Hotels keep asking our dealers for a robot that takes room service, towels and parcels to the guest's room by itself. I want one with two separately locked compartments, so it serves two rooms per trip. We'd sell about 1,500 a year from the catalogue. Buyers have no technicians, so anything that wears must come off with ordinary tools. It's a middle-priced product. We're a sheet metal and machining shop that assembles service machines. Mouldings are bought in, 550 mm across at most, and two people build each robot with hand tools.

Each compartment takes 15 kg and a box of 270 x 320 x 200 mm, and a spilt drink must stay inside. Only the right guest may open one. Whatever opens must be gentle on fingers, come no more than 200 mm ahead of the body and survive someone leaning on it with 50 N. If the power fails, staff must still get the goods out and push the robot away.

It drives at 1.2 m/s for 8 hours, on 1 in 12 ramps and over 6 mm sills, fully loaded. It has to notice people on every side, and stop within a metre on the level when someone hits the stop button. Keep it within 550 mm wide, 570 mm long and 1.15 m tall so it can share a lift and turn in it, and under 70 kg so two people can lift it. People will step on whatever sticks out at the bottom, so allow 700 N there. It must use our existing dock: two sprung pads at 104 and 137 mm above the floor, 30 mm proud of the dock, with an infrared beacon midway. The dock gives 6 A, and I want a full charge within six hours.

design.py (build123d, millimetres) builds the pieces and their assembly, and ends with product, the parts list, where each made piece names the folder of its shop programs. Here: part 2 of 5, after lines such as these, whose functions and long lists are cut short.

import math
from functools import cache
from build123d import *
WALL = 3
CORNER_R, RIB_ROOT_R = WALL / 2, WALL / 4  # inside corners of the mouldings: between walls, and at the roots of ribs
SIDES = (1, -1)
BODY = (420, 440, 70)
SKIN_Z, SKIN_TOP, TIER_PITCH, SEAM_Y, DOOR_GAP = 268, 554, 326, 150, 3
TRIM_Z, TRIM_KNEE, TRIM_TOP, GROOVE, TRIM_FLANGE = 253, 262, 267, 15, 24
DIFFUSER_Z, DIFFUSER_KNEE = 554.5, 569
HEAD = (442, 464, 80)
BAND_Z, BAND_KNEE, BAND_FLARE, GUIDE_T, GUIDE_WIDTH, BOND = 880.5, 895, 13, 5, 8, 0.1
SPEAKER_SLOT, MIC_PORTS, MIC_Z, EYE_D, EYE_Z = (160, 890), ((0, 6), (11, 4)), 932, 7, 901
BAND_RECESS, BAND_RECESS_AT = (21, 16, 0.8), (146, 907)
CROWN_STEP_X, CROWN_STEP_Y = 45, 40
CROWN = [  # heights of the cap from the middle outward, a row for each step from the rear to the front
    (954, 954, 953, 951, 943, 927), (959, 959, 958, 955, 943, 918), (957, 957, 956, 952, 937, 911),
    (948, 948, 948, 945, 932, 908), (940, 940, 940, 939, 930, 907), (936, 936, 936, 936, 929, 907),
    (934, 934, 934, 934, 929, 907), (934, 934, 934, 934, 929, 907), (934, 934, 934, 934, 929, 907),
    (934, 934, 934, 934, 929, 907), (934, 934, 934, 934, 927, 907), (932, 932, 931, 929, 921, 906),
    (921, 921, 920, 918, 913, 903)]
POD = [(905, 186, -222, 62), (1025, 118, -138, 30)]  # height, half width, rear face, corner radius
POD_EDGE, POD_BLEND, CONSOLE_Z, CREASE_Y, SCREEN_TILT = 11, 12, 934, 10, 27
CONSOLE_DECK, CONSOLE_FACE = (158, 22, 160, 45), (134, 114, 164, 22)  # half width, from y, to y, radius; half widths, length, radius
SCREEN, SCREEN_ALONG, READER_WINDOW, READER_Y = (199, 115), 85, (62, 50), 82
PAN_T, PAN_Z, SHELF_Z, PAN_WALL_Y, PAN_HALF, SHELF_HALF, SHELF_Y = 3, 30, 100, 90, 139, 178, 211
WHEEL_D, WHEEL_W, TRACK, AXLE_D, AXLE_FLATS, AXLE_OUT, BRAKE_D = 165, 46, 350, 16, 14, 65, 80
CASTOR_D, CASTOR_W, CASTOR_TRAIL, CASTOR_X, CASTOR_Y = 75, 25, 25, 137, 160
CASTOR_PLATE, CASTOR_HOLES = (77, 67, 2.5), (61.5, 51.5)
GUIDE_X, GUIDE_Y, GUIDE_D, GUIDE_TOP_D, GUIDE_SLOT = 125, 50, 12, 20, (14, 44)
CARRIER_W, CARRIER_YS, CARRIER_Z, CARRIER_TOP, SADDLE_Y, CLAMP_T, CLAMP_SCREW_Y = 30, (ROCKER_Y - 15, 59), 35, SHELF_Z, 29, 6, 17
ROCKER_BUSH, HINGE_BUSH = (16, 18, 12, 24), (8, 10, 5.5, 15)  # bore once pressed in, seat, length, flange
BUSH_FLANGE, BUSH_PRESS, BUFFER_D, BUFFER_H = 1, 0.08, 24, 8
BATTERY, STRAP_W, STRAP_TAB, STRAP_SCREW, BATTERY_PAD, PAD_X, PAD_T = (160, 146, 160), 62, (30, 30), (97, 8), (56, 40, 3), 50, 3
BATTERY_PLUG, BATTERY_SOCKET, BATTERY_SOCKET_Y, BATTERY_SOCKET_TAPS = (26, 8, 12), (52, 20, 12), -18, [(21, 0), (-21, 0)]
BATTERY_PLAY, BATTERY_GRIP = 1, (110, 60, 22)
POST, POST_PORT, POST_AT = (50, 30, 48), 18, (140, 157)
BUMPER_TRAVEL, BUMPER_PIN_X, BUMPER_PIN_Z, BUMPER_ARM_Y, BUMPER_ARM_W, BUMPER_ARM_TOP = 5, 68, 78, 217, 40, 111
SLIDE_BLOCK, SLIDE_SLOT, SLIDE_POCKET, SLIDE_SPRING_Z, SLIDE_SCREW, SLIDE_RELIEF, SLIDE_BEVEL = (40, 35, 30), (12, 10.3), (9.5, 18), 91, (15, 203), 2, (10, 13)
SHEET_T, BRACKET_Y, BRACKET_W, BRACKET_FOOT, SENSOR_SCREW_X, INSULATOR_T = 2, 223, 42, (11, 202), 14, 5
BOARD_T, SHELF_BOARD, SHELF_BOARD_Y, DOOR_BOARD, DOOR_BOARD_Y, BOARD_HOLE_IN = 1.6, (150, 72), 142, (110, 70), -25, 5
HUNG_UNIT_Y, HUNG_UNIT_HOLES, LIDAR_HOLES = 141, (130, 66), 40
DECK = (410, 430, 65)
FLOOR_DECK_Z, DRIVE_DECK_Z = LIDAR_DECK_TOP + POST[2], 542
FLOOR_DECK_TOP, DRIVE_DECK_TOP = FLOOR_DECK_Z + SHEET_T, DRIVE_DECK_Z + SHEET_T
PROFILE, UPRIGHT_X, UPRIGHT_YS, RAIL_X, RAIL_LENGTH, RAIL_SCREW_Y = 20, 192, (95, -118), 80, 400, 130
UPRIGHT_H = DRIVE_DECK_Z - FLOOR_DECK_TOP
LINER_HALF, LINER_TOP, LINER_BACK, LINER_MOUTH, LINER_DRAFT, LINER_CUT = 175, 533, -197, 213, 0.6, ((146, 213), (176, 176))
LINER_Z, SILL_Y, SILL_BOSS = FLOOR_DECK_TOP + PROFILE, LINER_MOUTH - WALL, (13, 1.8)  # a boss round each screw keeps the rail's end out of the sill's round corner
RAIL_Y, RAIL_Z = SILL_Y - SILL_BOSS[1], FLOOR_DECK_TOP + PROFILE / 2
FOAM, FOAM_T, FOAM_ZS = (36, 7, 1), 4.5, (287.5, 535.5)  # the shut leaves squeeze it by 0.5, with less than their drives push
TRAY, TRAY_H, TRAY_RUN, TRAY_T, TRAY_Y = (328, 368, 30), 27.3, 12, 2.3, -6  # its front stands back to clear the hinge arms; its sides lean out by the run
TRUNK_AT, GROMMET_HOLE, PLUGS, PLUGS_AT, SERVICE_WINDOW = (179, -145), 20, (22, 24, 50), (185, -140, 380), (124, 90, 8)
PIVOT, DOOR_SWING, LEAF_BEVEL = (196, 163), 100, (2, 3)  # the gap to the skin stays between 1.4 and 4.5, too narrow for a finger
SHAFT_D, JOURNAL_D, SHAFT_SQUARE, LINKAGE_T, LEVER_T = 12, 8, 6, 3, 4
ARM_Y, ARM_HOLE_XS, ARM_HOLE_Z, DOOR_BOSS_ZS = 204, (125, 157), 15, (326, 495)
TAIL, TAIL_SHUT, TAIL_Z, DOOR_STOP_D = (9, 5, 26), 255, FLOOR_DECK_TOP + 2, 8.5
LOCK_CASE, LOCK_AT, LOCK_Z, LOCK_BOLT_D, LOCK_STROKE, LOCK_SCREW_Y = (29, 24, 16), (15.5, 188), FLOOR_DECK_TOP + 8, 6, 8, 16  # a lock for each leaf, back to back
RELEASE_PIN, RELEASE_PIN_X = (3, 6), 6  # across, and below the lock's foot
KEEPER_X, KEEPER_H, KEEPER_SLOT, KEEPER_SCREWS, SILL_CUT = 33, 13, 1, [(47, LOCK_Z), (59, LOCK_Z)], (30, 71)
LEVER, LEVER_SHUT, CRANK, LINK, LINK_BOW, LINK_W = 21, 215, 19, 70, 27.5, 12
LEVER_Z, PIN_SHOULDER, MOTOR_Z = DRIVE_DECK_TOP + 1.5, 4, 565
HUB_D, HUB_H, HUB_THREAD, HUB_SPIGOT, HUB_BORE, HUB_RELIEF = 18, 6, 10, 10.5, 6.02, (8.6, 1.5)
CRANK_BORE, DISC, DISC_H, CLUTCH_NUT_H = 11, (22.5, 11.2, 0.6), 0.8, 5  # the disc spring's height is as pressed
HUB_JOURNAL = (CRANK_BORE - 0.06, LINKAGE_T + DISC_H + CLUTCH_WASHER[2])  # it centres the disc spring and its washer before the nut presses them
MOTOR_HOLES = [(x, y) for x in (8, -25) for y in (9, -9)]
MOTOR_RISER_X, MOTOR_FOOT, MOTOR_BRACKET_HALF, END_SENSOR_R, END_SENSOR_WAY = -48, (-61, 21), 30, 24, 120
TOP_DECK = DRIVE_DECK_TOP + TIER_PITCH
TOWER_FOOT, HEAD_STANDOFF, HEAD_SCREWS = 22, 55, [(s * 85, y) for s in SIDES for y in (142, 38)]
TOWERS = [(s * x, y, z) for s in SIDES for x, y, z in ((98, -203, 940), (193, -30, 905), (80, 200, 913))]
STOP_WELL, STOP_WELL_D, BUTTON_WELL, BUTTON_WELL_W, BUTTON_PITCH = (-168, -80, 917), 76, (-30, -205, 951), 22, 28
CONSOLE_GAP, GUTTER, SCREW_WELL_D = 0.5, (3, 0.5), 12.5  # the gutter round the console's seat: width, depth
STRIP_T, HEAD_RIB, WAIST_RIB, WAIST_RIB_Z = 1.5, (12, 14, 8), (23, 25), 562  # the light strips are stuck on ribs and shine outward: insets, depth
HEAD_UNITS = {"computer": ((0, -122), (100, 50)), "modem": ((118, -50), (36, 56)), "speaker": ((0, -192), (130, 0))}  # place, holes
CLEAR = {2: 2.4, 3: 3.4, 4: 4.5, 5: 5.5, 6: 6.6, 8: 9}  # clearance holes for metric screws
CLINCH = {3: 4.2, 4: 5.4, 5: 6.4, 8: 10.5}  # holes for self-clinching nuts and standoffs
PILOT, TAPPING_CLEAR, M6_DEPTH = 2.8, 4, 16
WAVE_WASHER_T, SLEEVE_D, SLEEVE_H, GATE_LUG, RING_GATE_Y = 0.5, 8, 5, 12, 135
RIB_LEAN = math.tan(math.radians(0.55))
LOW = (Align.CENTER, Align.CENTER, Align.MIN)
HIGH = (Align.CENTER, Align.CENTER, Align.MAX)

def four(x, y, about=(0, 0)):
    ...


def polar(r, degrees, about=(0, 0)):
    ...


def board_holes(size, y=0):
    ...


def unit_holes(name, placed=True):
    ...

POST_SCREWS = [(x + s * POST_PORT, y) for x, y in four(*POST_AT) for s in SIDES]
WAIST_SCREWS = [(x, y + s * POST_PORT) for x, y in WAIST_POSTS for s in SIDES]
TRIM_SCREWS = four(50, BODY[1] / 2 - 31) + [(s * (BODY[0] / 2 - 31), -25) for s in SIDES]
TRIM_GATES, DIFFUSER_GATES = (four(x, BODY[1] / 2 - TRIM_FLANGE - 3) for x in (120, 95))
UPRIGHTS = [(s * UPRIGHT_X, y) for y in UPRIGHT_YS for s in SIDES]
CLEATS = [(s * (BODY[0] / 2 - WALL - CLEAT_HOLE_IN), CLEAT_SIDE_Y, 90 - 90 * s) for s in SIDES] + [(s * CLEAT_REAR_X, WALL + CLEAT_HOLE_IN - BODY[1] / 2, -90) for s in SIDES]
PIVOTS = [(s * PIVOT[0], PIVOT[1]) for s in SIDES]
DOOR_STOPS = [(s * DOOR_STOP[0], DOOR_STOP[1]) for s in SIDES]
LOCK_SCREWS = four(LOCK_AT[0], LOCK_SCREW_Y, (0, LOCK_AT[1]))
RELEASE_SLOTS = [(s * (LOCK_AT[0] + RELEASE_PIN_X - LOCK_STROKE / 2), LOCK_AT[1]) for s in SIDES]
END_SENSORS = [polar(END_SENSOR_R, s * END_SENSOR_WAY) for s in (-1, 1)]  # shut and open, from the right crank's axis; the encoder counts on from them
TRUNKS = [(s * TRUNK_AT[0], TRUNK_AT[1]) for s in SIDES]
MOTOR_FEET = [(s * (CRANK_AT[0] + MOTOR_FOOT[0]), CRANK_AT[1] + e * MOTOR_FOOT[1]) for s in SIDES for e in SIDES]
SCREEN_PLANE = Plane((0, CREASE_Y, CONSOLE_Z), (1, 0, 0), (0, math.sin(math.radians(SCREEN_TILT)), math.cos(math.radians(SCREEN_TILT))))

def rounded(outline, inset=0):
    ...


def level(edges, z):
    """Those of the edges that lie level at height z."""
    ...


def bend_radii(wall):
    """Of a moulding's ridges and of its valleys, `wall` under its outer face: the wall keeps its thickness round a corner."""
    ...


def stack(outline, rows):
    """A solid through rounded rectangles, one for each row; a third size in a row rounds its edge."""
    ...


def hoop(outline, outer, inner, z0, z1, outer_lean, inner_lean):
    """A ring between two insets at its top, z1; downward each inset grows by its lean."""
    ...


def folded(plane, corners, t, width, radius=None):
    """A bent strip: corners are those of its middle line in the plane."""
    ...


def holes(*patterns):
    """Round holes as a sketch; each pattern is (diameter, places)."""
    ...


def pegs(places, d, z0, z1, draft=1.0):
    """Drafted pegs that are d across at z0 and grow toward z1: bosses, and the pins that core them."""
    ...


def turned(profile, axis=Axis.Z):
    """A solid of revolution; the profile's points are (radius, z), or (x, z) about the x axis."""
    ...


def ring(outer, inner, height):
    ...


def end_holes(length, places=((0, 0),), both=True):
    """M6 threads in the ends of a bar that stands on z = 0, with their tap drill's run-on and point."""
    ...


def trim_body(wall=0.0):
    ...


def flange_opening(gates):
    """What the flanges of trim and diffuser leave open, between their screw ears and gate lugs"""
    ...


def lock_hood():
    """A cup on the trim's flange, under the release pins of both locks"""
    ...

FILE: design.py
def make_trim():
    with BuildPart() as trim:
        add(trim_body())
        add(trim_body(WALL), mode=Mode.SUBTRACT)
        with BuildSketch(Plane.XY.offset(TRIM_Z)):
            add(flange_opening(TRIM_GATES))
        extrude(amount=WALL, mode=Mode.SUBTRACT)
        add(lock_hood())
        add(pegs(TRIM_SCREWS, 10, FLOOR_DECK_Z, TRIM_Z + 1))
        add(pegs(TRIM_SCREWS, CLEAR[5], TRIM_Z, FLOOR_DECK_Z), mode=Mode.SUBTRACT)
    return trim.part


DIFFUSER_TOP = TRIM_Z + TIER_PITCH


def diffuser_body(wall=0.0):
    ridge, valley = bend_radii(wall)
    top = ridge if wall else 0  # outside, it runs square up to the trim
    return stack(BODY, [(1.5 + wall, DIFFUSER_Z - 0.4 * wall), (GROOVE + wall, DIFFUSER_KNEE - 0.4 * wall, valley), (GROOVE + 0.2 + wall, DIFFUSER_TOP - wall, top)])


def make_diffuser():
    with BuildPart() as diffuser:
        add(diffuser_body())
        add(diffuser_body(WALL), mode=Mode.SUBTRACT)
        with BuildSketch(Plane.XY.offset(DIFFUSER_TOP)):
            add(flange_opening(DIFFUSER_GATES))
            add(holes((6, TRIM_SCREWS)))
        extrude(amount=-WALL, mode=Mode.SUBTRACT)
        add(hoop(BODY, *WAIST_RIB, WAIST_RIB_Z, DIFFUSER_TOP, RIB_LEAN, -RIB_LEAN))  # carries the light strip
        fillet(level(diffuser.edges(Select.NEW), DIFFUSER_TOP - WALL), RIB_ROOT_R)
    return diffuser.part


def deck_sketch():
    """Outline and holes that floor deck and drive deck share."""
    with BuildSketch() as sketch:
        add(rounded(DECK))
        add(holes((CLEAR[6], UPRIGHTS + WAIST_SCREWS), (TAPPING_CLEAR - 0.1, CLEATS), (HINGE_BUSH[1], PIVOTS), (GROMMET_HOLE, TRUNKS)), mode=Mode.SUBTRACT)
    return sketch.sketch


def make_floor_deck():
    with BuildPart() as deck:
        with BuildSketch():
            add(deck_sketch())
            add(holes((CLEAR[6], POST_SCREWS), (CLINCH[3], LOCK_SCREWS), (CLINCH[4], TRIM_SCREWS), (CLINCH[5], DOOR_STOPS), (CLEAR[4], four(RAIL_X, RAIL_SCREW_Y))), mode=Mode.SUBTRACT)
            with Locations((0, DOOR_BOARD_Y)):  # the lower door board is changed through the upper bay's floor
                RectangleRounded(*SERVICE_WINDOW, mode=Mode.SUBTRACT)
            with Locations(*RELEASE_SLOTS):  # the locks' release pins hang through, into the trim's hood
                SlotCenterToCenter(LOCK_STROKE, RELEASE_PIN[0] + 2, mode=Mode.SUBTRACT)
            with Locations(*four(*POST_AT)[2:]):
                RectangleRounded(22, 24, 4, mode=Mode.SUBTRACT)
        extrude(amount=SHEET_T)
    return deck.part


def make_window_plug():
    """Seals the floor deck's window."""
    with BuildPart() as plug:
        with BuildSketch():
            add(rounded(SERVICE_WINDOW, -5))
        extrude(amount=SHEET_T)
        with BuildSketch():
            add(rounded(SERVICE_WINDOW, -0.2))
            add(rounded(SERVICE_WINDOW, WALL), mode=Mode.SUBTRACT)
        extrude(amount=-WALL)
    return plug.part


def make_drive_deck():
    with BuildSketch() as notch:  # the leaf's rear edge swings in here
        with Locations(PIVOT):
            Circle(25)
            Circle(8, mode=Mode.SUBTRACT)
            Polygon((0, 0), polar(60, -156), polar(60, -90), polar(60, -15), align=None, mode=Mode.INTERSECT)
    with BuildPart() as deck:
        with BuildSketch():
            add(deck_sketch())
            add([notch.sketch, notch.sketch.mirror(Plane.YZ)], mode=Mode.SUBTRACT)
            add(holes((CLINCH[4], MOTOR_FEET), (CLINCH[3], board_holes(DOOR_BOARD, DOOR_BOARD_Y)), (CLEAR[4], HEAD_SCREWS),
                      (CLEAR[3], [p for name in HEAD_UNITS for p in unit_holes(name)])), mode=Mode.SUBTRACT)
        extrude(amount=SHEET_T)
    return deck.part


def profile_section():
    """Aluminium profile 20 x 20, slot 6, with a core hole for M6."""
    half = [(10.5, 3.1), (8.2, 3.1), (8.2, 5.5), (6.7, 5.5), (4.2, 3)]
    with BuildSketch() as section:
        RectangleRounded(PROFILE, PROFILE, 1.5)
        with PolarLocations(0, 4):
            Polygon(*half, *[(x, -y) for x, y in half[::-1]], align=None, mode=Mode.SUBTRACT)
        Circle(2.5, mode=Mode.SUBTRACT)
    return section.sketch


def profile_bar(length):
    with BuildPart() as bar:
        extrude(profile_section(), amount=length)
        add(end_holes(length), mode=Mode.SUBTRACT)
    return bar.part


def make_upright():
    return profile_bar(UPRIGHT_H)


def make_rail():
    return profile_bar(RAIL_LENGTH)


LINER_BACK_PLANE = Plane((0, LINER_BACK, (LINER_Z + LINER_TOP) / 2), (1, 0, 0), (0, *polar(1, LINER_DRAFT)))


def liner_body(wall=0.0):
    """The bay's outer body, or what lies `wall` inside it. Its floor is level, so the roof takes the draft of both."""
    with BuildPart() as solid:
        for y in (LINER_BACK - 5, LINER_MOUTH + wall):
            lean = (LINER_MOUTH - y) * math.tan(math.radians(LINER_DRAFT))
            with BuildSketch(Plane.XZ.offset(-y)):
                with Locations((0, LINER_Z + wall)):
                    RectangleRounded(2 * (LINER_HALF - wall - lean), LINER_TOP - LINER_Z - 2 * (wall + lean), 22 - wall - lean, align=(Align.CENTER, Align.MIN))
        loft(ruled=True)
        split(bisect_by=LINER_BACK_PLANE.offset(wall))
        fillet(solid.faces().sort_by(Axis.Y)[0].edges(), 10 - wall)
    return solid.part


def liner_corners(back=0.0):
    """What is cut from the mouth's corners for the hinge arms."""
    (x0, y0), (x1, y1) = LINER_CUT
    corner = [(2 * x0 - x1, 2 * y0 - y1 - back), (x1, y1 - back), (300, y1 - back), (300, 2 * y0 - y1 - back)]
    with BuildPart() as solid:
        with BuildSketch(Plane.XY.offset(LINER_Z - 100)):
            Polygon(*corner, align=None)
            mirror(about=Plane.YZ)
        extrude(amount=LINER_TOP - LINER_Z + 200, dir=(0, 0, 1))
    return solid.part


def make_liner():
    screws = [(s * RAIL_X, RAIL_Z) for s in SIDES]
    with BuildPart() as liner:
        add(liner_body())
        with BuildSketch(Plane.XZ.offset(-LINER_MOUTH)):  # sill and lintel
            with Locations((0, FLOOR_DECK_TOP + 1)):
                RectangleRounded(2 * LINER_CUT[0][0] - 2, DRIVE_DECK_Z - FLOOR_DECK_TOP - 2, 4, align=(Align.CENTER, Align.MIN))
        extrude(amount=WALL)
        behind = liner.edges().filter_by(Axis.X).filter_by_position(Axis.Y, SILL_Y - 0.1, SILL_Y + 0.1)
        fillet(behind.filter_by_position(Axis.Z, LINER_Z - 0.1, LINER_TOP), CORNER_R)
        with BuildSketch(Plane.XZ.offset(-SILL_Y)):
            add(holes((SILL_BOSS[0], screws)))
        extrude(amount=SILL_BOSS[1], taper=10)
        with BuildSketch(Plane.XZ.offset(-LINER_MOUTH)):
            add(holes((SLEEVE_D + 0.4, screws)))
            with Locations(*[(s * sum(SILL_CUT) / 2, LINER_Z) for s in SIDES]):  # the keepers pass here
                RectangleRounded(SILL_CUT[1] - SILL_CUT[0], PROFILE + 2, 1, align=(Align.CENTER, Align.MAX))
        extrude(amount=SLEEVE_H, mode=Mode.SUBTRACT)
        add([liner_body(WALL), liner_corners()], mode=Mode.SUBTRACT)
    return liner.part


def tray_body(wall=0.0, over=0.0):
    """The tray's outer body, or what lies `wall` inside it; its sloping sides run `over` past the rim."""
    slant = math.hypot(TRAY_RUN, TRAY_H)
    return stack(TRAY, [(TRAY_RUN + wall * (slant - TRAY_RUN) / TRAY_H, wall), ((wall * slant - over * TRAY_RUN) / TRAY_H, TRAY_H + over)])


def make_tray():
    """It holds a spilt drink on a ramp and in braking, and lifts out to be washed"""
    with BuildPart() as tray:
        add(tray_body())
        add(tray_body(TRAY_T), mode=Mode.SUBTRACT)
    return tray.part


def make_foam_strip():
    with BuildPart() as strip:
        with BuildSketch():
            RectangleRounded(*FOAM)
        extrude(amount=FOAM_T)
    return strip.part


# ---------------------------------------------------------------- doors

LEAF_FROM_Y, LEAF_INSIDE, LEAF_Z, LEAF_TOP = SEAM_Y + DOOR_GAP, BODY[1] / 2 - WALL, SKIN_Z + 0.8, SKIN_TOP - 0.5


def leaf(lip):
    """The right leaf's shape. It is drawn off its mould toward +y."""
    rib_depth, lean, bosses = 8, 0.6, [(x, z) for x in ARM_HOLE_XS for z in DOOR_BOSS_ZS] + KEEPER_SCREWS
    ribs, rib_pitch = 9, (DOOR_BOSS_ZS[1] - DOOR_BOSS_ZS[0]) / 6
    with BuildPart() as inside:
        with BuildSketch(Plane.XZ.offset(-LEAF_INSIDE - 1)):
            with Locations((14, sum(DOOR_BOSS_ZS) / 2)):
                with GridLocations(0, rib_pitch, 1, ribs):
                    Rectangle(170, 1.8, align=(Align.MIN, Align.CENTER))
                Rectangle(1.8, (ribs - 1) * rib_pitch + 2.2)
        extrude(amount=rib_depth + 1, taper=1)
        with Locations(Plane.XZ):
            add(pegs(bosses, 7, -ARM_Y, -LEAF_INSIDE - 1))
        add(stack(BODY, [(WALL / 2, SKIN_Z), (WALL / 2, SKIN_TOP)]), mode=Mode.INTERSECT)
    with BuildPart() as pilots:
        with Locations(Plane.XZ):
            add(pegs(bosses, PILOT - 0.1, -LEAF_INSIDE - 1, -ARM_Y, 0.5))
        add(stack(BODY, [(WALL - 0.3, SKIN_Z), (WALL - 0.3, SKIN_TOP)]), mode=Mode.INTERSECT)
    with BuildPart() as door:
        with BuildSketch(Plane.XY.offset(SKIN_Z)):
            add(rounded(BODY))
            add(rounded(BODY, WALL), mode=Mode.SUBTRACT)
            with Locations((DOOR_GAP / 2, LEAF_FROM_Y)):
                Rectangle(*BODY[:2], align=(Align.MIN, Align.MIN), mode=Mode.INTERSECT)
        extrude(amount=SKIN_TOP - SKIN_Z)
        with BuildSketch(Plane.YZ):  # draft on the upper and lower edge
            Polygon((LEAF_FROM_Y - 1, LEAF_Z), (BODY[1] / 2 + 1, LEAF_Z + lean), (BODY[1] / 2 + 1, LEAF_TOP - lean), (LEAF_FROM_Y - 1, LEAF_TOP), align=None)
        extrude(amount=BODY[0], mode=Mode.INTERSECT)
        with BuildSketch(Plane.XY.offset(SKIN_Z)):  # the rear edge is bevelled to swing in past the skin
            with Locations((BODY[0] / 2 - LEAF_BEVEL[0], LEAF_FROM_Y)):
                Polygon((0, 0), (2 * LEAF_BEVEL[0], 0), (2 * LEAF_BEVEL[0], 2 * LEAF_BEVEL[1]), align=None)
        extrude(amount=SKIN_TOP - SKIN_Z, mode=Mode.SUBTRACT)
        add(inside.part)
        if lip:  # it lies behind the other leaf, and covers the seam
            with BuildSketch(Plane.XY.offset(LINER_Z + 8)):
                Polygon((-4, LEAF_INSIDE - 2.6), (3.2, LEAF_INSIDE - 2.6), (3.6, LEAF_INSIDE + 0.5), (DOOR_GAP / 2, LEAF_INSIDE + 0.5), (DOOR_GAP / 2, LEAF_INSIDE - 1), (-4, LEAF_INSIDE - 1), align=None)
            extrude(amount=LINER_TOP - LINER_Z - 16)
        add(pilots.part, mode=Mode.SUBTRACT)
    return door.part


def make_right_leaf():
    return leaf(lip=False)


def make_left_leaf():
    with BuildPart() as door:
        add(leaf(lip=True).mirror(Plane.YZ))
    return door.part


SHAFT_Z = FLOOR_DECK_Z - 2
SHAFT_STEPS = [z - SHAFT_Z for z in (FLOOR_DECK_TOP + BUSH_FLANGE, DRIVE_DECK_TOP + BUSH_FLANGE - HINGE_BUSH[2] - 0.8, LEVER_Z, LEVER_Z + LEVER_T - 0.2)]
JOURNAL, SHAFT_CHAMFER, SHAFT_THREAD = JOURNAL_D - 0.1, 1, (7, 9)  # the thread: tapped, drilled


def make_hinge_shaft():
    """The lever sits on its square"""
    foot, head, seat, top = SHAFT_STEPS
    j, r, tapped, drilled = JOURNAL / 2, SHAFT_D / 2, top - SHAFT_THREAD[0], top - SHAFT_THREAD[1]
    with BuildPart() as shaft:
        add(turned([(0, 0), (j - 0.5, 0), (j, 0.5), (j, foot), (r, foot), (r, head), (j, head), (j, top - SHAFT_CHAMFER), (j - SHAFT_CHAMFER, top), (1.5, top), (1.5, tapped), (1.25, tapped), (1.25, drilled), (0, drilled - 0.75)]))
        with BuildSketch(Plane.XY.offset(seat)):
            Circle(r)
            Rectangle(SHAFT_SQUARE, SHAFT_SQUARE, mode=Mode.SUBTRACT)
        extrude(amount=LEVER_T, mode=Mode.SUBTRACT)
    return shaft.part


def make_hinge_arm():
    """The origin is on the pivot"""
    t, y = LINKAGE_T, ARM_Y - PIVOT[1]
    x0, x1 = ARM_HOLE_XS[0] - 8 - PIVOT[0], ARM_HOLE_XS[1] + 8 - PIVOT[0]
    with BuildPart() as arm:
        with BuildSketch():
            Polygon((x0, y - 9), (x0, y - 17), (x1 - 10, y - 21), (-19, y - 21), (-8.5, -2.8), (8, 3), (-6, y - 13), (x1, y - 9), align=None)
            Circle(9)
            Circle((SHAFT_D + 0.2) / 2, mode=Mode.SUBTRACT)
        extrude(amount=t, dir=(0, 0, 1))
        with Locations(((x0 + x1) / 2, 0)):
            add(folded(Plane.YZ, [(y - 10, t / 2), (y - t / 2, t / 2), (y - t / 2, ARM_HOLE_Z + 7)], t, x1 - x0))
        with BuildSketch(Plane.XZ.offset(-y)):
            add(holes((TAPPING_CLEAR + 0.2, [(x - PIVOT[0], ARM_HOLE_Z) for x in ARM_HOLE_XS])))
        extrude(amount=t, mode=Mode.SUBTRACT)
    return arm.part


def eyes(r0, r1, apart):
    """Two round ends with straight flanks between them."""
    lean = math.degrees(math.acos((r0 - r1) / apart))
    with BuildSketch() as sketch:
        Polygon(polar(r0, -lean), polar(r1, -lean, (apart, 0)), polar(r1, lean, (apart, 0)), polar(r0, lean), align=None)
        Circle(r0)
        with Locations((apart, 0)):
            Circle(r1)
    return sketch.sketch


def make_stop_tail():
    """Welded to the shaft's foot."""
    with BuildPart() as tail:
        with BuildSketch():
            add(eyes(*TAIL))
            Circle((SHAFT_D + 0.2) / 2, mode=Mode.SUBTRACT)
        extrude(amount=LINKAGE_T)
    return tail.part


def make_keeper():
    """As on the right leaf."""
    t, y = LINKAGE_T, LOCK_AT[1]
    with BuildPart() as keeper:
        add(folded(Plane.XY.offset(LOCK_Z), [(KEEPER_X + t / 2, y - KEEPER_SLOT - 8), (KEEPER_X + t / 2, ARM_Y - t / 2), (KEEPER_SCREWS[1][0] + 6, ARM_Y - t / 2)], t, KEEPER_H))
        with BuildSketch(Plane.YZ.offset(KEEPER_X)):
            with Locations((y - KEEPER_SLOT / 2, LOCK_Z)):
                SlotCenterToCenter(KEEPER_SLOT, LOCK_BOLT_D + 2)
        extrude(amount=t, mode=Mode.SUBTRACT)
        with BuildSketch(Plane.XZ.offset(-ARM_Y)):
            add(holes((TAPPING_CLEAR + 0.2, KEEPER_SCREWS)))
        extrude(amount=t, mode=Mode.SUBTRACT)
    return keeper.part

def make_lever():
    with BuildPart() as lever:
        with BuildSketch():
            add(eyes(8, 5, LEVER))
            RectangleRounded(SHAFT_SQUARE + 0.1, SHAFT_SQUARE + 0.1, 0.5, mode=Mode.SUBTRACT)
            add(holes((3, [(LEVER, 0)])), mode=Mode.SUBTRACT)
        extrude(amount=LEVER_T)
    return lever.part


def make_crank():
    """Its tip passes the pin, as a flag for the end sensors."""
    with BuildPart() as crank:
        with BuildSketch():
            add(eyes(12, 5, END_SENSOR_R))
            add(holes((CRANK_BORE, [(0, 0)]), (3, [(CRANK, 0)])), mode=Mode.SUBTRACT)
        extrude(amount=LINKAGE_T)
    return crank.part


def make_link():
    """Bowed round the clutch and the rear edge of the leaf."""
    with BuildPart() as link:
        with BuildSketch():
            with BuildLine(mode=Mode.PRIVATE) as bow:
                ThreePointArc((0, 0), (LINK / 2, LINK_BOW), (LINK, 0))
            SlotArc(bow.edges()[0], LINK_W)
            add(holes((4.1, [(0, 0), (LINK, 0)])), mode=Mode.SUBTRACT)
        extrude(amount=LINKAGE_T)
    return link.part


def make_clutch_hub():
    """The crank turns on the journal, is pressed on the face at z = 0 and slips at about 1.4 N m. The nut locks against the journal's end."""
    r, s, bore, neck = HUB_D / 2, HUB_THREAD / 2, HUB_BORE / 2, HUB_RELIEF[0] / 2
    j, step, relief = HUB_JOURNAL[0] / 2, -HUB_JOURNAL[1], -HUB_JOURNAL[1] - HUB_RELIEF[1]
    with BuildPart() as hub:
        add(turned([(bore, -HUB_SPIGOT), (s - 0.7, -HUB_SPIGOT), (s, 0.7 - HUB_SPIGOT), (s, relief), (neck, relief), (neck, step), (j, step), (j, 0), (r, 0), (r, HUB_H), (bore, HUB_H)]))
        with Locations(Location((0, 0, HUB_H / 2), (0, 90, 0))):
            Cylinder(1.5, HUB_D, align=LOW, mode=Mode.SUBTRACT)
    return hub.part


def make_motor_bracket():
    """The origin is under the motor's shaft, on the drive deck. It serves either hand; its slots set where the door shuts."""
    t, top, x = SHEET_T, MOTOR_Z - DRIVE_DECK_TOP - SHEET_T / 2, MOTOR_RISER_X
    with BuildPart() as bracket:
        add(folded(Plane.XZ, [(MOTOR_FOOT[0] - 7, t / 2), (x, t / 2), (x, top), (15, top)], t, 2 * MOTOR_BRACKET_HALF))
        with BuildSketch():
            add(holes((11, [(0, 0)]), (CLEAR[3], MOTOR_HOLES), (5, END_SENSORS)))
            with Locations(*[(MOTOR_FOOT[0], s * MOTOR_FOOT[1]) for s in SIDES]):
                SlotOverall(CLEAR[4] + 3, CLEAR[4], rotation=90)
        extrude(amount=2 * top, mode=Mode.SUBTRACT)
    return bracket.part


# ---------------------------------------------------------------- head

@cache
def crown():
    """All that lies under the cap's crowned face, a step past the table on every side."""
    rows = [(*row, 2 * row[-1] - row[-2]) for row in CROWN]
    rows = [[2 * a - b for a, b in zip(*rows[:2])], *rows, [2 * a - b for a, b in zip(*rows[:-3:-1])]]
    last = len(rows[0]) - 1
    with BuildPart() as solid:
        for k, row in enumerate(rows):
            points = [(i * CROWN_STEP_X, row[abs(i)]) for i in range(-last, last + 1)]
            with BuildSketch(Plane.XZ.offset((len(rows) // 2 - k) * CROWN_STEP_Y)):
                with BuildLine():
                    add(Edge.make_spline(points, parameters=list(range(len(points)))))
                    Polyline(points[-1], (points[-1][0], 800), (points[0][0], 800), points[0])
                make_face()
        loft()
    return solid.part


def under_crown(drop):
    return crown().moved(Location((0, 0, -drop)))


GUIDE_DROP = WALL + BOND
BAND_DROP = GUIDE_DROP + GUIDE_T + BOND
BAND_LEAN = math.tan(math.radians(0.7))


def band_body(wall=0.0):
    ridge, _ = bend_radii(wall)
    return stack(HEAD, [(BAND_FLARE + 1.65 * wall, BAND_Z - 0.35 * wall), (1.2 + wall, BAND_KNEE + 0.35 * wall, ridge), (1.2 + wall - 80 * BAND_LEAN, BAND_KNEE + 80)])


def band_plane(end, z):
    """The band's inner face at the front (end 1) or rear; it looks inward."""
    return Plane((0, end * (HEAD[1] / 2 - 1.2 - WALL + (z - BAND_KNEE - 1) * BAND_LEAN), z), (end, 0, 0), (0, -end, BAND_LEAN))


BAND_PORTS = [(-1, x, MIC_Z, d) for x, d in MIC_PORTS] + [(1, 0, EYE_Z, EYE_D)]


def speaker_slot():
    with BuildPart() as slot:
        with BuildSketch(Plane.XY.offset(SPEAKER_SLOT[1])):
            with Locations((0, -HEAD[1] / 2)):
                Rectangle(SPEAKER_SLOT[0], 44)
        extrude(amount=-20, taper=-3)
    return slot.part


def band_recess():
    """The sunk field in the band's rear, as the slide that forms it."""
    w, h, deep = BAND_RECESS
    with BuildPart() as slide:
        with BuildSketch(Plane.XZ.offset(HEAD[1] / 2 - 10)):
            with Locations(BAND_RECESS_AT):
                RectangleRounded(w, h, 2)
        extrude(amount=50)
        add(band_body(deep), mode=Mode.SUBTRACT)
    return slide.part


def make_head_band(drilled=True):
    with BuildPart() as feet:  # each tower stands on a tongue from the band's lower edge
        with BuildSketch(Plane.XY.offset(BAND_Z)):
            for x, y, _ in TOWERS:
                with Locations(Location((x, y), math.degrees(math.atan2(0, x) if abs(x) > abs(y) else math.atan2(y, 0)))):
                    SlotCenterPoint((20, 0), (0, 0), TOWER_FOOT)
        extrude(amount=WALL)
        add(band_body(WALL / 2), mode=Mode.INTERSECT)
    with BuildPart() as band:
        add(band_body())
        add(band_body(WALL), mode=Mode.SUBTRACT)
        add(under_crown(BAND_DROP), mode=Mode.INTERSECT)
        add(feet.part)
        fillet(level(band.edges(Select.NEW), BAND_Z + WALL), CORNER_R)
        add([pegs([tower], 13, tower[2], BAND_Z + 1) for tower in TOWERS])
        fillet(level(band.edges(Select.NEW), BAND_Z + WALL), CORNER_R)
        for tower in TOWERS:
            add(pegs([tower], 8.5, tower[2] - WALL, BAND_Z), mode=Mode.SUBTRACT)
            fillet(level(band.edges(Select.LAST), tower[2] - WALL), RIB_ROOT_R)
        extrude(holes((TAPPING_CLEAR, TOWERS)), amount=1000, mode=Mode.SUBTRACT)
        add([speaker_slot(), band_recess()], mode=Mode.SUBTRACT)
        for end, x, z, d in BAND_PORTS if drilled else ():
            with Locations(Location((x, end * (HEAD[1] / 2 - 2), z), (90, 0, 0))):
                Cylinder(d / 2, 8, mode=Mode.SUBTRACT)
    return band.part


def crown_ring(outer, inner, drop, t, leans=(0, 0)):
    """A ring between two insets of the head's outline that follows the crown."""
    with BuildPart() as solid:
        add(hoop(HEAD, outer, inner, BAND_Z, CROWN[0][0] + 6, *leans))
        add(under_crown(drop), mode=Mode.INTERSECT)
        add(under_crown(drop + t), mode=Mode.SUBTRACT)
    return solid.part


def make_light_guide():
    return crown_ring(0, GUIDE_WIDTH, GUIDE_DROP, GUIDE_T)


def pod(wall=0.0):
    with BuildPart() as solid:
        for z, half, rear, r in POD:
            with BuildSketch(Plane.XY.offset(z - 0.6 * wall)):
                with Locations((0, rear + 0.85 * wall)):
                    RectangleRounded(2 * (half - 0.85 * wall), 360, r - 0.85 * wall, align=(Align.CENTER, Align.MIN))
        loft(ruled=True)
        split(bisect_by=SCREEN_PLANE.offset(-2 * wall), keep=Keep.BOTTOM)
        face = solid.faces().sort_by(Axis(SCREEN_PLANE.origin, SCREEN_PLANE.z_dir))[-1]
        fillet(face.edges().sort_by(Axis.Z)[1:], POD_EDGE - wall)
    return solid.part


def console_plan(grow=0.0):
    """The console as seen from above."""
    half, y0, y1, r = CONSOLE_DECK
    low, high, length, top_r = CONSOLE_FACE
    top = CREASE_Y - length * math.cos(math.radians(SCREEN_TILT))
    with BuildSketch() as plan:
        side = [(high + grow, top - grow), (low + grow, y0 - 30), (low + grow, y0 - grow), (half + grow, y0 - grow), (half + grow, y1 + grow)]
        Polygon(*side, *[(-x, y) for x, y in side[::-1]], align=None)
        fillet(plan.vertices().group_by(Axis.Y)[-1], r + grow)
        fillet(plan.vertices().group_by(Axis.Y)[0], top_r + grow)
    return plan.sketch


def console_recess(grow, depth):
    """All that lies over the console's plan, from `depth` under its faces."""
    with BuildPart() as solid:
        with BuildSketch(Plane.XY.offset(CONSOLE_Z - depth)):
            add(console_plan(grow))
        extrude(amount=120)
        split(bisect_by=SCREEN_PLANE.offset(-depth - BOND), keep=Keep.TOP)
    return solid.part


def console_seat(wall=0.0):
    """The recess for the console, or the same grown by `wall`. Its round corner lies in a gutter, clear of the console's edge"""
    if wall:
        return console_recess(CONSOLE_GAP + wall, WALL + wall)
    with BuildPart() as land:
        add(console_recess(CONSOLE_GAP - GUTTER[0], 2 * WALL))
        add(console_recess(CONSOLE_GAP, WALL), mode=Mode.SUBTRACT)
    with BuildPart() as solid:
        add(console_recess(CONSOLE_GAP, WALL + GUTTER[1]))
        floor = solid.faces().filter_by(lambda face: face.normal_at().Z < -0.5)
        fillet(floor.edges(), CORNER_R)
        add(land.part, mode=Mode.SUBTRACT)
    return solid.part


def stop_bay(wall=0.0):
    """A bay for the stop button, which takes a palm and drains to the left"""
    with BuildPart() as solid:
        with BuildSketch(Plane.XY.offset(STOP_WELL[2] - wall)):
            SlotCenterPoint((STOP_WELL[0] - 30, STOP_WELL[1]), STOP_WELL[:2], STOP_WELL_D + 2 * wall)
        extrude(amount=90, taper=-1.5)
        fillet(solid.edges().group_by(Axis.Z)[0], CORNER_R + wall)
    return solid.part


def screw_wells(wall=0.0):
    """Pockets for the cap's four screws, under the console"""
    with BuildPart() as solid:
        add(pegs(HEAD_SCREWS, SCREW_WELL_D + 2 * wall, TOP_DECK + HEAD_STANDOFF + WALL - wall, CONSOLE_Z + 5, 2))
        fillet(solid.edges().group_by(Axis.Z)[0], CORNER_R)
    return solid.part


def button_well(wall=0.0):
    """A pocket for the two push buttons and the charging socket. Underneath, it runs square into the light strip's rib"""
    with BuildPart() as solid:
        with BuildSketch(Plane.XY.offset(BUTTON_WELL[2] - wall)):
            with Locations(BUTTON_WELL[:2]):
                SlotCenterToCenter(2 * BUTTON_PITCH, BUTTON_WELL_W + 2 * wall)
                if wall == WALL:
                    Rectangle(2 * BUTTON_PITCH + 18, BUTTON_WELL_W / 2 + wall, align=(Align.CENTER, Align.MAX))
        extrude(amount=25, taper=-2)
        if not wall:
            fillet(solid.edges().group_by(Axis.Z)[0], CORNER_R)
    return solid.part


def crown_with_pod(wall):
    with BuildPart() as solid:
        add(under_crown(wall))
        add(pod(wall))
        fillet(solid.edges(Select.NEW), POD_BLEND + wall)
    return solid.part


def cap_body(wall=0.0):
    """The cap's outer body, or what lies `wall` inside it."""
    with BuildPart() as solid:
        add(crown_with_pod(wall))
        add([stop_bay(wall), console_seat(wall), button_well(wall)], mode=Mode.SUBTRACT)
        add(screw_wells(wall), mode=Mode.SUBTRACT)
    return solid.part


def cap_hollow():
    """The room under the cap. Bay, seat, wells and the rib that carries the light strip have round roots"""
    rib = crown_ring(*HEAD_RIB[:2], WALL / 2, WALL / 2 + HEAD_RIB[2], (RIB_LEAN, -RIB_LEAN))
    with BuildPart() as solid:
        add(crown_with_pod(WALL))
        add(stop_bay(WALL), mode=Mode.SUBTRACT)
        fillet(solid.edges(Select.NEW), CORNER_R)
        add([rib, button_well(WALL)], mode=Mode.SUBTRACT)
        roots = solid.edges(Select.NEW)
        fillet(roots.filter_by(lambda edge: all(abs(v.Z - BUTTON_WELL[2] + WALL) > 0.01 for v in edge.vertices())), RIB_ROOT_R)
        add(console_seat(WALL), mode=Mode.SUBTRACT)
        fillet(solid.edges(Select.NEW).filter_by_position(Axis.Y, CONSOLE_DECK[1], HEAD[1]), CORNER_R)
        add(screw_wells(WALL), mode=Mode.SUBTRACT)
        fillet(solid.edges(Select.NEW), RIB_ROOT_R)
    return solid.part


BUTTONS = [(BUTTON_WELL[0] + k * BUTTON_PITCH, BUTTON_WELL[1]) for k in (0, -1, 1)]  # power, brake release, charging socket


def make_cap():
    with BuildPart() as bosses:
        for tower in TOWERS:
            add(pegs([tower], 7, tower[2], tower[2] + 30, 0.6))
        add(under_crown(WALL / 3), mode=Mode.INTERSECT)
    with BuildPart() as pilots:
        for tower in TOWERS:
            add(pegs([tower], PILOT - 0.3, tower[2] + 22, tower[2], 0.5))
        add(under_crown(WALL - 0.3), mode=Mode.INTERSECT)
    with BuildPart() as cap:
        add(cap_body())
        add(stack(HEAD, [(0, 890), (1.5, 1030)]), mode=Mode.INTERSECT)
        add(cap_hollow(), mode=Mode.SUBTRACT)
        add(bosses.part)
        add(pilots.part, mode=Mode.SUBTRACT)
        with BuildSketch(Plane.XY.offset(900)):
            add(holes((CLEAR[4], HEAD_SCREWS), (16.2, [STOP_WELL, *BUTTONS])))
            with Locations((0, READER_Y)):
                RectangleRounded(READER_WINDOW[0] + 18, READER_WINDOW[1] + 18, 5)
            with Locations((0, CREASE_Y - SCREEN_ALONG * math.cos(math.radians(SCREEN_TILT)) - 3)):
                RectangleRounded(SCREEN[0] + 14, SCREEN[1] + 7, 6)
        extrude(amount=130, mode=Mode.SUBTRACT)
    return cap.part


def make_console():
    half, y0, y1, r = CONSOLE_DECK
    low, high, length, top_r = CONSOLE_FACE
    middle = SCREEN_PLANE.offset(-WALL / 2)
    crease = (CREASE_Y - WALL / 2 * math.tan(math.radians(SCREEN_TILT / 2)), CONSOLE_Z - WALL / 2)
    knee = middle.from_local_coords((0, -16))
    with BuildPart() as console:
        with BuildSketch(Plane.XY.offset(CONSOLE_Z)) as deck:
            with Locations((0, y0)):
                Rectangle(2 * half, y1 - y0, align=(Align.CENTER, Align.MIN))
            fillet(deck.vertices().group_by(Axis.Y)[-1], r)
            with Locations((0, READER_Y)):
                RectangleRounded(*READER_WINDOW, 3, mode=Mode.SUBTRACT)
        extrude(amount=-WALL)
        add(folded(Plane.YZ, [(y0 + 1, crease[1]), crease, (knee.Y, knee.Z)], WALL, 2 * low, radius=10))
        with BuildSketch(SCREEN_PLANE) as face:
            Polygon((-low, -16), (-high, 2 - length), (high, 2 - length), (low, -16), align=None)
            fillet(face.vertices().group_by(Axis.Y)[0], top_r + 2)
            with Locations((0, -SCREEN_ALONG)):
                RectangleRounded(SCREEN[0] + 1, SCREEN[1] + 1, 2, mode=Mode.SUBTRACT)
        extrude(amount=-WALL)
    return console.part


def make_reader_window():
    with BuildPart() as window:
        with BuildSketch():
            RectangleRounded(READER_WINDOW[0] - 1, READER_WINDOW[1] - 1, 2.5)
        extrude(amount=WALL)
    return window.part


# ---------------------------------------------------------------- bought: fasteners

@cache
def make_button_screw(d, length):
    """ISO 7380"""
    head, high = {3: (5.7, 1.65), 4: (7.6, 2.2), 5: (9.5, 2.75), 6: (10.5, 3.3), 8: (14, 4.4)}[d]
    with BuildPart() as screw:
        with BuildSketch(Plane.XZ):
            with BuildLine():
                Polyline((0.22 * head, high), (0, high), (0, -length), (0.4 * d, -length), (d / 2, 0.1 * d - length), (d / 2, 0), (head / 2, 0), (head / 2, 0.15 * high))
                RadiusArc((head / 2, 0.15 * high), (0.22 * head, high), -0.55 * head)
            make_face()
        revolve(axis=Axis.Z)
        with BuildSketch(Plane.XY.offset(high)):
            RegularPolygon(0.3 * d, 6, major_radius=False)
        extrude(amount=-0.6 * high, mode=Mode.SUBTRACT)
    return screw.part


def socket_screw(head, high, shank, key):
    """A cylinder head on z = 0; the shank's points run from the head to the tip."""
    with BuildPart() as screw:
        add(turned([(0, high), (head / 2 - 0.2, high), (head / 2, high - 0.2), (head / 2, 0), *shank, (0, shank[-1][1])]))
        with BuildSketch(Plane.XY.offset(high)):
            RegularPolygon(key / 2, 6, major_radius=False)
        extrude(amount=-0.55 * high, mode=Mode.SUBTRACT)
    return screw.part


def make_switch_screw():
    return socket_screw(3.8, 2, [(1, 0), (1, -10)], 1.5)


def make_door_stop_screw():
    return socket_screw(DOOR_STOP_D, 5, [(2.5, 0), (2.5, -6)], 4)


BUMPER_PIN, BUMPER_PIN_NECK, BUMPER_PIN_THREAD = SLIDE_BLOCK[1] + BUMPER_TRAVEL, 2.8, 13


def make_bumper_pin():
    """ISO 7379; its shoulder seats on z = 0."""
    head, top, tip = BUMPER_PIN, BUMPER_PIN + 7, -BUMPER_PIN_THREAD
    with BuildPart() as pin:
        add(turned([(0, top), (7.36, top), (8, top - 0.64), (8, head), (4.7, head), (4.7, head - 2), (5, head - 2), (5, 0.3), (4.7, 0), (3.125, 0), (3.125, -BUMPER_PIN_NECK),
                    (4, -BUMPER_PIN_NECK), (4, tip + 0.75), (3.25, tip), (0, tip)]))
        with BuildSketch(Plane.XY.offset(top)):
            RegularPolygon(2.5, 6, major_radius=False)
        extrude(amount=-4.2, mode=Mode.SUBTRACT)
    return pin.part


def make_link_pin():
    return socket_screw(7, 3, [(1.99, 0), (1.99, -PIN_SHOULDER), (1.5, -PIN_SHOULDER), (1.5, -PIN_SHOULDER - LINKAGE_T)], 2)


@cache
def make_tapping_screw(length):
    with BuildPart() as screw:
        add(turned([(0, 2.9), (2.2, 2.9), (3.3, 1.6), (3.3, 0), (1.75, 0), (1.75, 2.8 - length), (0.35, -length), (0, -length)]))
        with BuildSketch(Plane.XY.offset(2.9)):
            Rectangle(3.6, 0.8)
            Rectangle(0.8, 3.6)
        extrude(amount=-1.6, mode=Mode.SUBTRACT)
    return screw.part


def make_set_screw(length):
    with BuildPart() as screw:
        add(turned([(0, 0), (1.5, 0), (1.5, 0.4 - length), (1.1, -length), (0, -length)]))
        with BuildSketch():
            RegularPolygon(0.75, 6, major_radius=False)
        extrude(amount=-2, mode=Mode.SUBTRACT)
    return screw.part


def make_wave_washer():
    return ring(9, 4.3, WAVE_WASHER_T)


def hexagon(flats, bore, height):
    with BuildPart() as nut:
        with BuildSketch():
            RegularPolygon(flats / 2, 6, major_radius=False)
            Circle(bore / 2, mode=Mode.SUBTRACT)
        extrude(amount=height)
    return nut.part


CLINCH_SHANK, CLINCH_BODY = 0.9, {3: (6.3, 1.5), 4: (7.9, 2), 5: (8.7, 2), 8: (12.7, 5.5)}


@cache
def make_clinch_nut(d):
    """Its body stands on z = 0."""
    outer, high = CLINCH_BODY[d]
    return turned([(d / 2, -CLINCH_SHANK), (CLINCH[d] / 2, -CLINCH_SHANK), (CLINCH[d] / 2, 0), (outer / 2, 0), (outer / 2, high), (d / 2, high)])


def make_earth_stud():
    return turned([(0, 0), (2, 0), (2, 9.5), (1.55, 10), (0, 10)])


def make_slot_nut():
    """For slot 6; z = 0 is the profile's face."""
    half = [(2.9, 0.4), (2.9, 1.8), (5.2, 1.8), (5.2, 3.2), (3.3, 5)]
    with BuildPart() as nut:
        with BuildSketch(Plane.XZ):
            Polygon(*half, *[(-x, z) for x, z in half[::-1]], align=None)
        extrude(amount=6, both=True)
        Hole(2)
    return nut.part


def make_bush(bore, seat, length, flange, press=BUSH_PRESS):
    """The flange seats on z = 0."""
    end, tight = BUSH_FLANGE - length, (seat + press) / 2
    return turned([(bore / 2, end), (seat / 2 - 0.3, end), (tight, end + 0.5), (tight, 0), (flange / 2, 0), (flange / 2, BUSH_FLANGE), (bore / 2 + 0.3, BUSH_FLANGE), (bore / 2, BUSH_FLANGE - 0.3)])


def make_disc_spring():
    outer, inner, t = DISC
    return turned([(inner / 2, 0), (outer / 2, DISC_H - t), (outer / 2, DISC_H), (inner / 2, t)])


def make_grommet():
    r = GROMMET_HOLE / 2
    return turned([(7.5, -2), (r + 2, -2), (r + 2, 0), (r, 0), (r, SHEET_T), (r + 2, SHEET_T), (r + 2, SHEET_T + 2), (7.5, SHEET_T + 2)])


# ---------------------------------------------------------------- bought: wheels and motors

CASTOR_AXLE = (-CASTOR_TRAIL, 0, CASTOR_D / 2 - SHELF_Z)
CASTOR_HUB, CASTOR_BOLT, CASTOR_T, CASTOR_RACE, CASTOR_RACE_H = 32, 8, 2.5, 50, 9
CASTOR_CROWN, ON_CASTOR_AXLE = -CASTOR_PLATE[2] - CASTOR_RACE_H, Location(CASTOR_AXLE, (90, 0, 0))
CASTOR_OUTSIDE = CASTOR_HUB + 2 * CASTOR_T
SWING_PIVOT, SWING_SEAT, SWING, SWING_PIN_D, SWING_STOP_R = (21, -60), (12.5, -30), 13, 6, 14  # of a middle castor's arm: places as (x, z), and its degrees


def make_castor_plate():
    l, w, t = CASTOR_PLATE
    rivet = CASTOR_CROWN - CASTOR_T - 0.2
    with BuildPart() as plate:
        with BuildSketch():
            RectangleRounded(l, w, 2.5 * t)
            add(holes((8.2, four(CASTOR_HOLES[0] / 2, CASTOR_HOLES[1] / 2))), mode=Mode.SUBTRACT)
        extrude(amount=-t)
        with Locations((0, 0, -t)):  # upper ball race
            Cone(0.36 * CASTOR_RACE, 0.46 * CASTOR_RACE, 0.45 * CASTOR_RACE_H, rotation=(180, 0, 0), align=LOW)
        add(turned([(0, -t), (5, -t), (5, rivet), (7.4, rivet), (4.8, rivet - 2.4), (0, rivet - 2.4)]))  # king pin, riveted under the fork
        Cylinder(0.8 * CASTOR_BOLT, t, mode=Mode.SUBTRACT)
    return plate.part


def castor_bolt():
    """The wheel's axle, with its head and nut."""
    with BuildPart() as bolt:
        with Locations(ON_CASTOR_AXLE):
            Cylinder(CASTOR_BOLT / 2, CASTOR_OUTSIDE + 1.6 * CASTOR_BOLT)
        for side in SIDES:
            with BuildSketch(Plane((CASTOR_AXLE[0], side * CASTOR_OUTSIDE / 2, CASTOR_AXLE[2]), (1, 0, 0), (0, side, 0))):
                RegularPolygon(0.8 * CASTOR_BOLT, 6, major_radius=False)
            extrude(amount=0.65 * CASTOR_BOLT)
    return bolt.part


def make_castor_fork():
    x, _, z = CASTOR_AXLE
    with BuildPart() as fork:
        with BuildSketch(Plane.YZ):  # bent sheet: a crown and two legs
            with Locations((0, CASTOR_CROWN - SHELF_Z)):
                RectangleRounded(CASTOR_OUTSIDE, 2 * SHELF_Z, 2.5 * CASTOR_T)
                RectangleRounded(CASTOR_HUB, 2 * (SHELF_Z - CASTOR_T), 1.5 * CASTOR_T, mode=Mode.SUBTRACT)
        extrude(amount=2 * CASTOR_D, both=True)
        with BuildSketch(Plane.XZ):
            with Locations((x, z)):
                Circle(1.3 * CASTOR_BOLT)
            with Locations((0, CASTOR_CROWN - CASTOR_RACE_H / 2)):
                Rectangle(CASTOR_RACE, CASTOR_RACE_H)
            make_hull()
        extrude(amount=CASTOR_D, both=True, mode=Mode.INTERSECT)
        with Locations((0, 0, CASTOR_CROWN)):  # lower ball race
            Cone(CASTOR_RACE / 2, 0.46 * CASTOR_RACE, CASTOR_RACE_H / 2, align=LOW)
            Cylinder(5.1, 3 * CASTOR_RACE_H, mode=Mode.SUBTRACT)
        add(castor_bolt())
    return fork.part


def make_sprung_fork(spring):
    """The swivelling housing of a middle castor, with the wall that its spring leans on, the pivot of its swing arm and a stop pin."""
    inside, wall_x = CASTOR_OUTSIDE + 0.4, SWING_SEAT[0] + spring["fitted_length"]
    outside, front, foot = inside + 2 * CASTOR_T, wall_x + CASTOR_T, SWING_SEAT[1] - spring["outer"] / 2 - CASTOR_T
    with BuildPart() as fork:
        with BuildSketch(Plane.XZ):
            Polygon((-CASTOR_RACE / 2, CASTOR_CROWN), (-CASTOR_RACE / 2, CASTOR_CROWN - 5), (SWING_PIVOT[0] - 6, SWING_PIVOT[1] - 7), (SWING_PIVOT[0] + 7, SWING_PIVOT[1] - 7),
                    (front, foot), (front, CASTOR_CROWN), align=None)
        extrude(amount=outside / 2, both=True)
        with BuildSketch(Plane.XZ):
            Polygon((-CASTOR_D, CASTOR_CROWN - CASTOR_T), (-CASTOR_D, -SHELF_Z), (front, -SHELF_Z), (front, foot), (wall_x, foot), (wall_x, CASTOR_CROWN - CASTOR_T), align=None)
        extrude(amount=inside / 2, both=True, mode=Mode.SUBTRACT)
        with Locations((0, 0, CASTOR_CROWN)):  # lower ball race
            Cone(CASTOR_RACE / 2, 0.46 * CASTOR_RACE, CASTOR_RACE_H / 2, align=LOW)
            Cylinder(5.1, 1.5 * CASTOR_RACE_H, mode=Mode.SUBTRACT)
        with BuildSketch(Plane.XZ):
            add(holes((SWING_PIN_D, [SWING_PIVOT, polar(SWING_STOP_R, 90, SWING_PIVOT)])))
        extrude(amount=outside / 2 + 1, both=True)
        with Locations(Location((wall_x, 0, SWING_SEAT[1]), (0, -90, 0))):
            Cylinder(spring["outer"] / 2 - spring["wire"] - 0.5, 3, align=LOW)
    return fork.part


def make_swing_arm(spring):
    """It carries a middle castor's wheel. The fork's stop pin stands in a wide hole, which ends the travel both ways."""
    (x, z), seat = SWING_SEAT, spring["outer"] + 3
    slack = 4 * SWING_STOP_R * math.sin(math.radians(SWING / 4))
    with BuildPart() as arm:
        with BuildSketch(Plane.XZ):
            add(holes((20, [CASTOR_AXLE[::2]]), (14, [SWING_PIVOT])))
            with Locations((x - CASTOR_T, z)):
                Rectangle(SWING_PIVOT[0] + 9 - x, seat, align=(Align.MIN, Align.CENTER))
            make_hull()
            add(holes((SWING_PIN_D + 0.1, [SWING_PIVOT]), (SWING_PIN_D + slack + 0.04, [polar(SWING_STOP_R, 90 + SWING / 2, SWING_PIVOT)])), mode=Mode.SUBTRACT)
        extrude(amount=CASTOR_OUTSIDE / 2, both=True)
        Box(2 * CASTOR_D, CASTOR_HUB, 2 * SHELF_Z, mode=Mode.SUBTRACT)
        with Locations(Location((x, 0, z), (0, 90, 0))):  # the spring's seat
            Box(seat, CASTOR_HUB, CASTOR_T, align=HIGH)
            Cylinder(spring["outer"] / 2 - spring["wire"] - 0.5, 3, align=LOW)
        add(castor_bolt())
    return arm.part


def make_castor_wheel():
    with BuildPart() as wheel:
        with Locations(ON_CASTOR_AXLE):
            Cylinder(CASTOR_D / 2, CASTOR_W)
        fillet(wheel.edges().filter_by(GeomType.CIRCLE), 4)
        with Locations(*[ON_CASTOR_AXLE * Pos(0, 0, s * CASTOR_W / 2) for s in SIDES]):
            Cylinder(0.38 * CASTOR_D, 1.5, mode=Mode.SUBTRACT)
            Cylinder(0.33 * CASTOR_D, 15, mode=Mode.SUBTRACT)
        with Locations(ON_CASTOR_AXLE):
            Cylinder(9.2, CASTOR_HUB - 0.4)
            Cylinder(CASTOR_BOLT / 2 + 0.1, CASTOR_HUB, mode=Mode.SUBTRACT)
    return wheel.part


HUB_RIM, HUB_CORE, HUB_STACK = 64, 55, 15
AXLE_COLLAR = GUIDE_X + CARRIER_W / 2 - TRACK / 2
BRAKE_XS = (AXLE_COLLAR + 1, -WHEEL_W / 2)


def make_hub_stator():
    """Axle, stator, encoder and the brake's magnet case. The axle points to -x; the motor's lead leaves through its bore."""
    with BuildPart() as stator:
        add(turned([(-AXLE_OUT, 3.5), (-AXLE_OUT, AXLE_D / 2), (AXLE_COLLAR, AXLE_D / 2), (AXLE_COLLAR, 10), (BRAKE_XS[0], 10), (BRAKE_XS[0], BRAKE_D / 2), (BRAKE_XS[1], BRAKE_D / 2), (BRAKE_XS[1], 10),
                    (-HUB_STACK, 10), (-HUB_STACK, HUB_CORE), (HUB_STACK, HUB_CORE), (HUB_STACK, 10), (20, 10), (20, 0), (10 - AXLE_OUT, 0), (10 - AXLE_OUT, 3.5)], Axis.X))
        with Locations(*[(AXLE_COLLAR, 0, s * (AXLE_FLATS / 2 + 2)) for s in SIDES]):
            Box(AXLE_OUT, AXLE_D, 4, align=(Align.MAX, Align.CENTER, Align.CENTER), mode=Mode.SUBTRACT)
    return stator.part


def make_hub_rotor():
    w, room = WHEEL_W / 2, HUB_STACK + 0.5
    return turned([(1 - w, 10.05), (1 - w, HUB_RIM), (w - 1, HUB_RIM), (w - 1, 24), (w + 1, 20), (w + 1, 0), (20.5, 0), (20.5, 10.05), (room, 10.05), (room, HUB_CORE + 0.6), (-room, HUB_CORE + 0.6), (-room, 10.05)], Axis.X)


def make_tyre():
    with BuildPart() as tyre:
        with BuildSketch(Plane.XZ) as section:
            with Locations((0, HUB_RIM)):
                Rectangle(WHEEL_W, WHEEL_D / 2 - HUB_RIM, align=(Align.CENTER, Align.MIN))
            fillet(section.vertices().group_by(Axis.Y)[-1], 9)
        revolve(axis=Axis.X)
    return tyre.part


GEARBOX, GEARBOX_END, MOTOR_CAN, MOTOR_SHAFT = (46, 32, 25), 14.5, (24.4, 31), (6, 14, 5.5)
MOTOR_TAIL = GEARBOX_END - GEARBOX[0] - MOTOR_CAN[1] - 10


def make_door_motor():
    """Gearbox, motor and encoder. The mounting face is z = 0; the motor lies at -x."""
    l, w, h = GEARBOX
    with BuildPart() as motor:
        with BuildSketch():
            with Locations((GEARBOX_END - l / 2, 0)):
                RectangleRounded(l, w, 3)
        extrude(amount=-h)
        Cylinder(5, 0.8, align=LOW)
        with Locations(Location((GEARBOX_END - l, 0, -h / 2), (0, -90, 0))):
            Cylinder(MOTOR_CAN[0] / 2, MOTOR_CAN[1], align=LOW)
            Cylinder(10.5, MOTOR_CAN[1] + 10, align=LOW)
        Cylinder(MOTOR_SHAFT[0] / 2 + 0.05, 2 * h - 4, mode=Mode.SUBTRACT)
        extrude(holes((3, MOTOR_HOLES)), amount=-5, mode=Mode.SUBTRACT)
    return motor.part


def make_door_motor_shaft():
    d, out, flat = MOTOR_SHAFT
    with BuildPart() as shaft:
        add(turned([(0, 2.2 - GEARBOX[2]), (d / 2, 2.2 - GEARBOX[2]), (d / 2, out - 0.4), (d / 2 - 0.4, out), (0, out)]))
        with Locations((flat - d / 2, 0, 3)):
            Box(d, d, out, align=(Align.MIN, Align.CENTER, Align.MIN), mode=Mode.SUBTRACT)
    return shaft.part


LOCK_FOOT_T, LOCK_AXIS = 1.5, LOCK_Z - FLOOR_DECK_TOP


def make_lock():
    """A solenoid's case on its foot; the bolt leaves toward +x."""
    l, w, h = LOCK_CASE
    with BuildPart() as lock:
        Box(l, w, h, align=LOW)
        Box(l, 2 * LOCK_SCREW_Y + 7, LOCK_FOOT_T, align=LOW)
        extrude(holes((CLEAR[3], [(0, s * LOCK_SCREW_Y) for s in SIDES])), amount=LOCK_FOOT_T, mode=Mode.SUBTRACT)
        with Locations(Location((l / 2, 0, LOCK_AXIS), (0, -90, 0))):
            Cylinder(LOCK_BOLT_D / 2 + 0.05, l - 5, align=LOW, mode=Mode.SUBTRACT)
        with BuildSketch():
            with Locations((RELEASE_PIN_X - LOCK_STROKE / 2, 0)):
                SlotCenterToCenter(LOCK_STROKE, RELEASE_PIN[0] + 0.2)
        extrude(amount=LOCK_AXIS, mode=Mode.SUBTRACT)
    return lock.part


def make_lock_bolt(hand=1):
    """Thrown by its spring; the keeper pushes it back by its bevel, which a left lock (hand -1) has on the other side. Without power, the service key draws it by its pin."""
    tip, r = LOCK_CASE[0] / 2 + LOCK_STROKE, LOCK_BOLT_D / 2
    with BuildPart() as bolt:
        with Locations(Location((tip, 0, LOCK_AXIS), (0, -90, 0))):
            Cylinder(r, LOCK_CASE[0] - 5, align=LOW)
        with BuildSketch():
            Polygon((tip, hand * (1 - r)), (tip, hand * (r + 1)), (tip - 2 * r, hand * (r + 1)), align=None)
        extrude(amount=LOCK_CASE[2], dir=(0, 0, 1), mode=Mode.SUBTRACT)
        with Locations((RELEASE_PIN_X, 0, LOCK_AXIS)):
            Cylinder(RELEASE_PIN[0] / 2, LOCK_AXIS + RELEASE_PIN[1], align=HIGH)
    return bolt.part


# ---------------------------------------------------------------- bought: electrics

def case(size, taps=(), d=3, sockets=(), fins=0):
    """A unit's case on z = 0, tapped from below; sockets are (end, y) in its two ends."""
    w, l, h = size
    with BuildPart() as unit:
        with BuildSketch():
            RectangleRounded(w, l, min(4, l / 5))
        extrude(amount=h)
        if taps:
            extrude(holes((d, taps)), amount=8, mode=Mode.SUBTRACT)
        if sockets:
            with Locations(*[(end * w / 2, y, h / 2) for end, y in sockets]):
                Box(4, 11, 9, mode=Mode.SUBTRACT)
        if fins:
            with Locations((0, 0, h)):
                with GridLocations(10, 0, fins, 1):
                    Box(6, l, 10, mode=Mode.SUBTRACT)
    return unit.part


HUNG_TAPS = four(HUNG_UNIT_HOLES[0] / 2, HUNG_UNIT_HOLES[1] / 2)
DRIVER, NAVIGATOR, HEAD_COMPUTER, MODEM, SPEAKER = (150, 96, 32), (150, 96, 36), (120, 70, 26), (50, 70, 20), (150, 30, 30)

POLE_X, GAUGE_X, SOCKET_YS, CAN_SOCKET = 3.6, -10, (-30, -10, 10, 30), (-20, HEAD_COMPUTER[1] / 2, HEAD_COMPUTER[2] / 2)


def make_battery():
    """Its top edges and its plug are chamfered to find their way; a bar is sunk in its underside to pull it by."""
    w, l, deep = BATTERY_GRIP
    with BuildPart() as battery:
        add(case(BATTERY))
        chamfer(battery.faces().sort_by(Axis.Z)[-1].edges(), 3)
        with Locations((0, BATTERY_SOCKET_Y, BATTERY[2])):
            Box(*BATTERY_PLUG, align=LOW)
        chamfer(battery.faces().sort_by(Axis.Z)[-1].edges(), 1.5)
        with BuildSketch():
            RectangleRounded(w, l, 8)
        extrude(amount=deep, mode=Mode.SUBTRACT)
        Box(w, 14, 5, align=LOW)
    return battery.part


def make_battery_socket():
    """The battery's keyed plug enters it from below. Its insert floats further than the battery can; the leads leave toward -y."""
    w, l = (size + 2 * BATTERY_PLAY + 0.6 for size in BATTERY_PLUG[:2])
    with BuildPart() as socket:
        add(case(BATTERY_SOCKET, BATTERY_SOCKET_TAPS))
        Box(w, l, BATTERY_SOCKET[2] - 3, align=LOW, mode=Mode.SUBTRACT)
        with BuildSketch():
            Rectangle(w + 3, l + 3)
        extrude(amount=1.5, taper=45, mode=Mode.SUBTRACT)
        with BuildSketch(Plane.XZ):
            add(holes((5, [(s * POLE_X, BATTERY_SOCKET[2] / 2) for s in SIDES]), (3.5, [(GAUGE_X, BATTERY_SOCKET[2] / 2)])))
        extrude(amount=BATTERY_SOCKET[1], mode=Mode.SUBTRACT)
    return socket.part


def make_wheel_driver():
    return case(DRIVER, HUNG_TAPS, 4, [(e, y) for e in SIDES for y in SOCKET_YS[1:3]], 13)


def make_navigation_computer():
    return case(NAVIGATOR, HUNG_TAPS, 4, [(e, y) for e in SIDES for y in SOCKET_YS[:3]], 13)


def make_head_computer():
    with BuildPart() as computer:
        add(case(HEAD_COMPUTER, unit_holes("computer", False), 3, [(e, 0.75 * y) for e in SIDES for y in SOCKET_YS], 9))
        with Locations(CAN_SOCKET):
            Box(11, 4, 9, mode=Mode.SUBTRACT)
    return computer.part


def make_modem():
    return case(MODEM, unit_holes("modem", False), 3, [(-1, -15), (1, -15)])
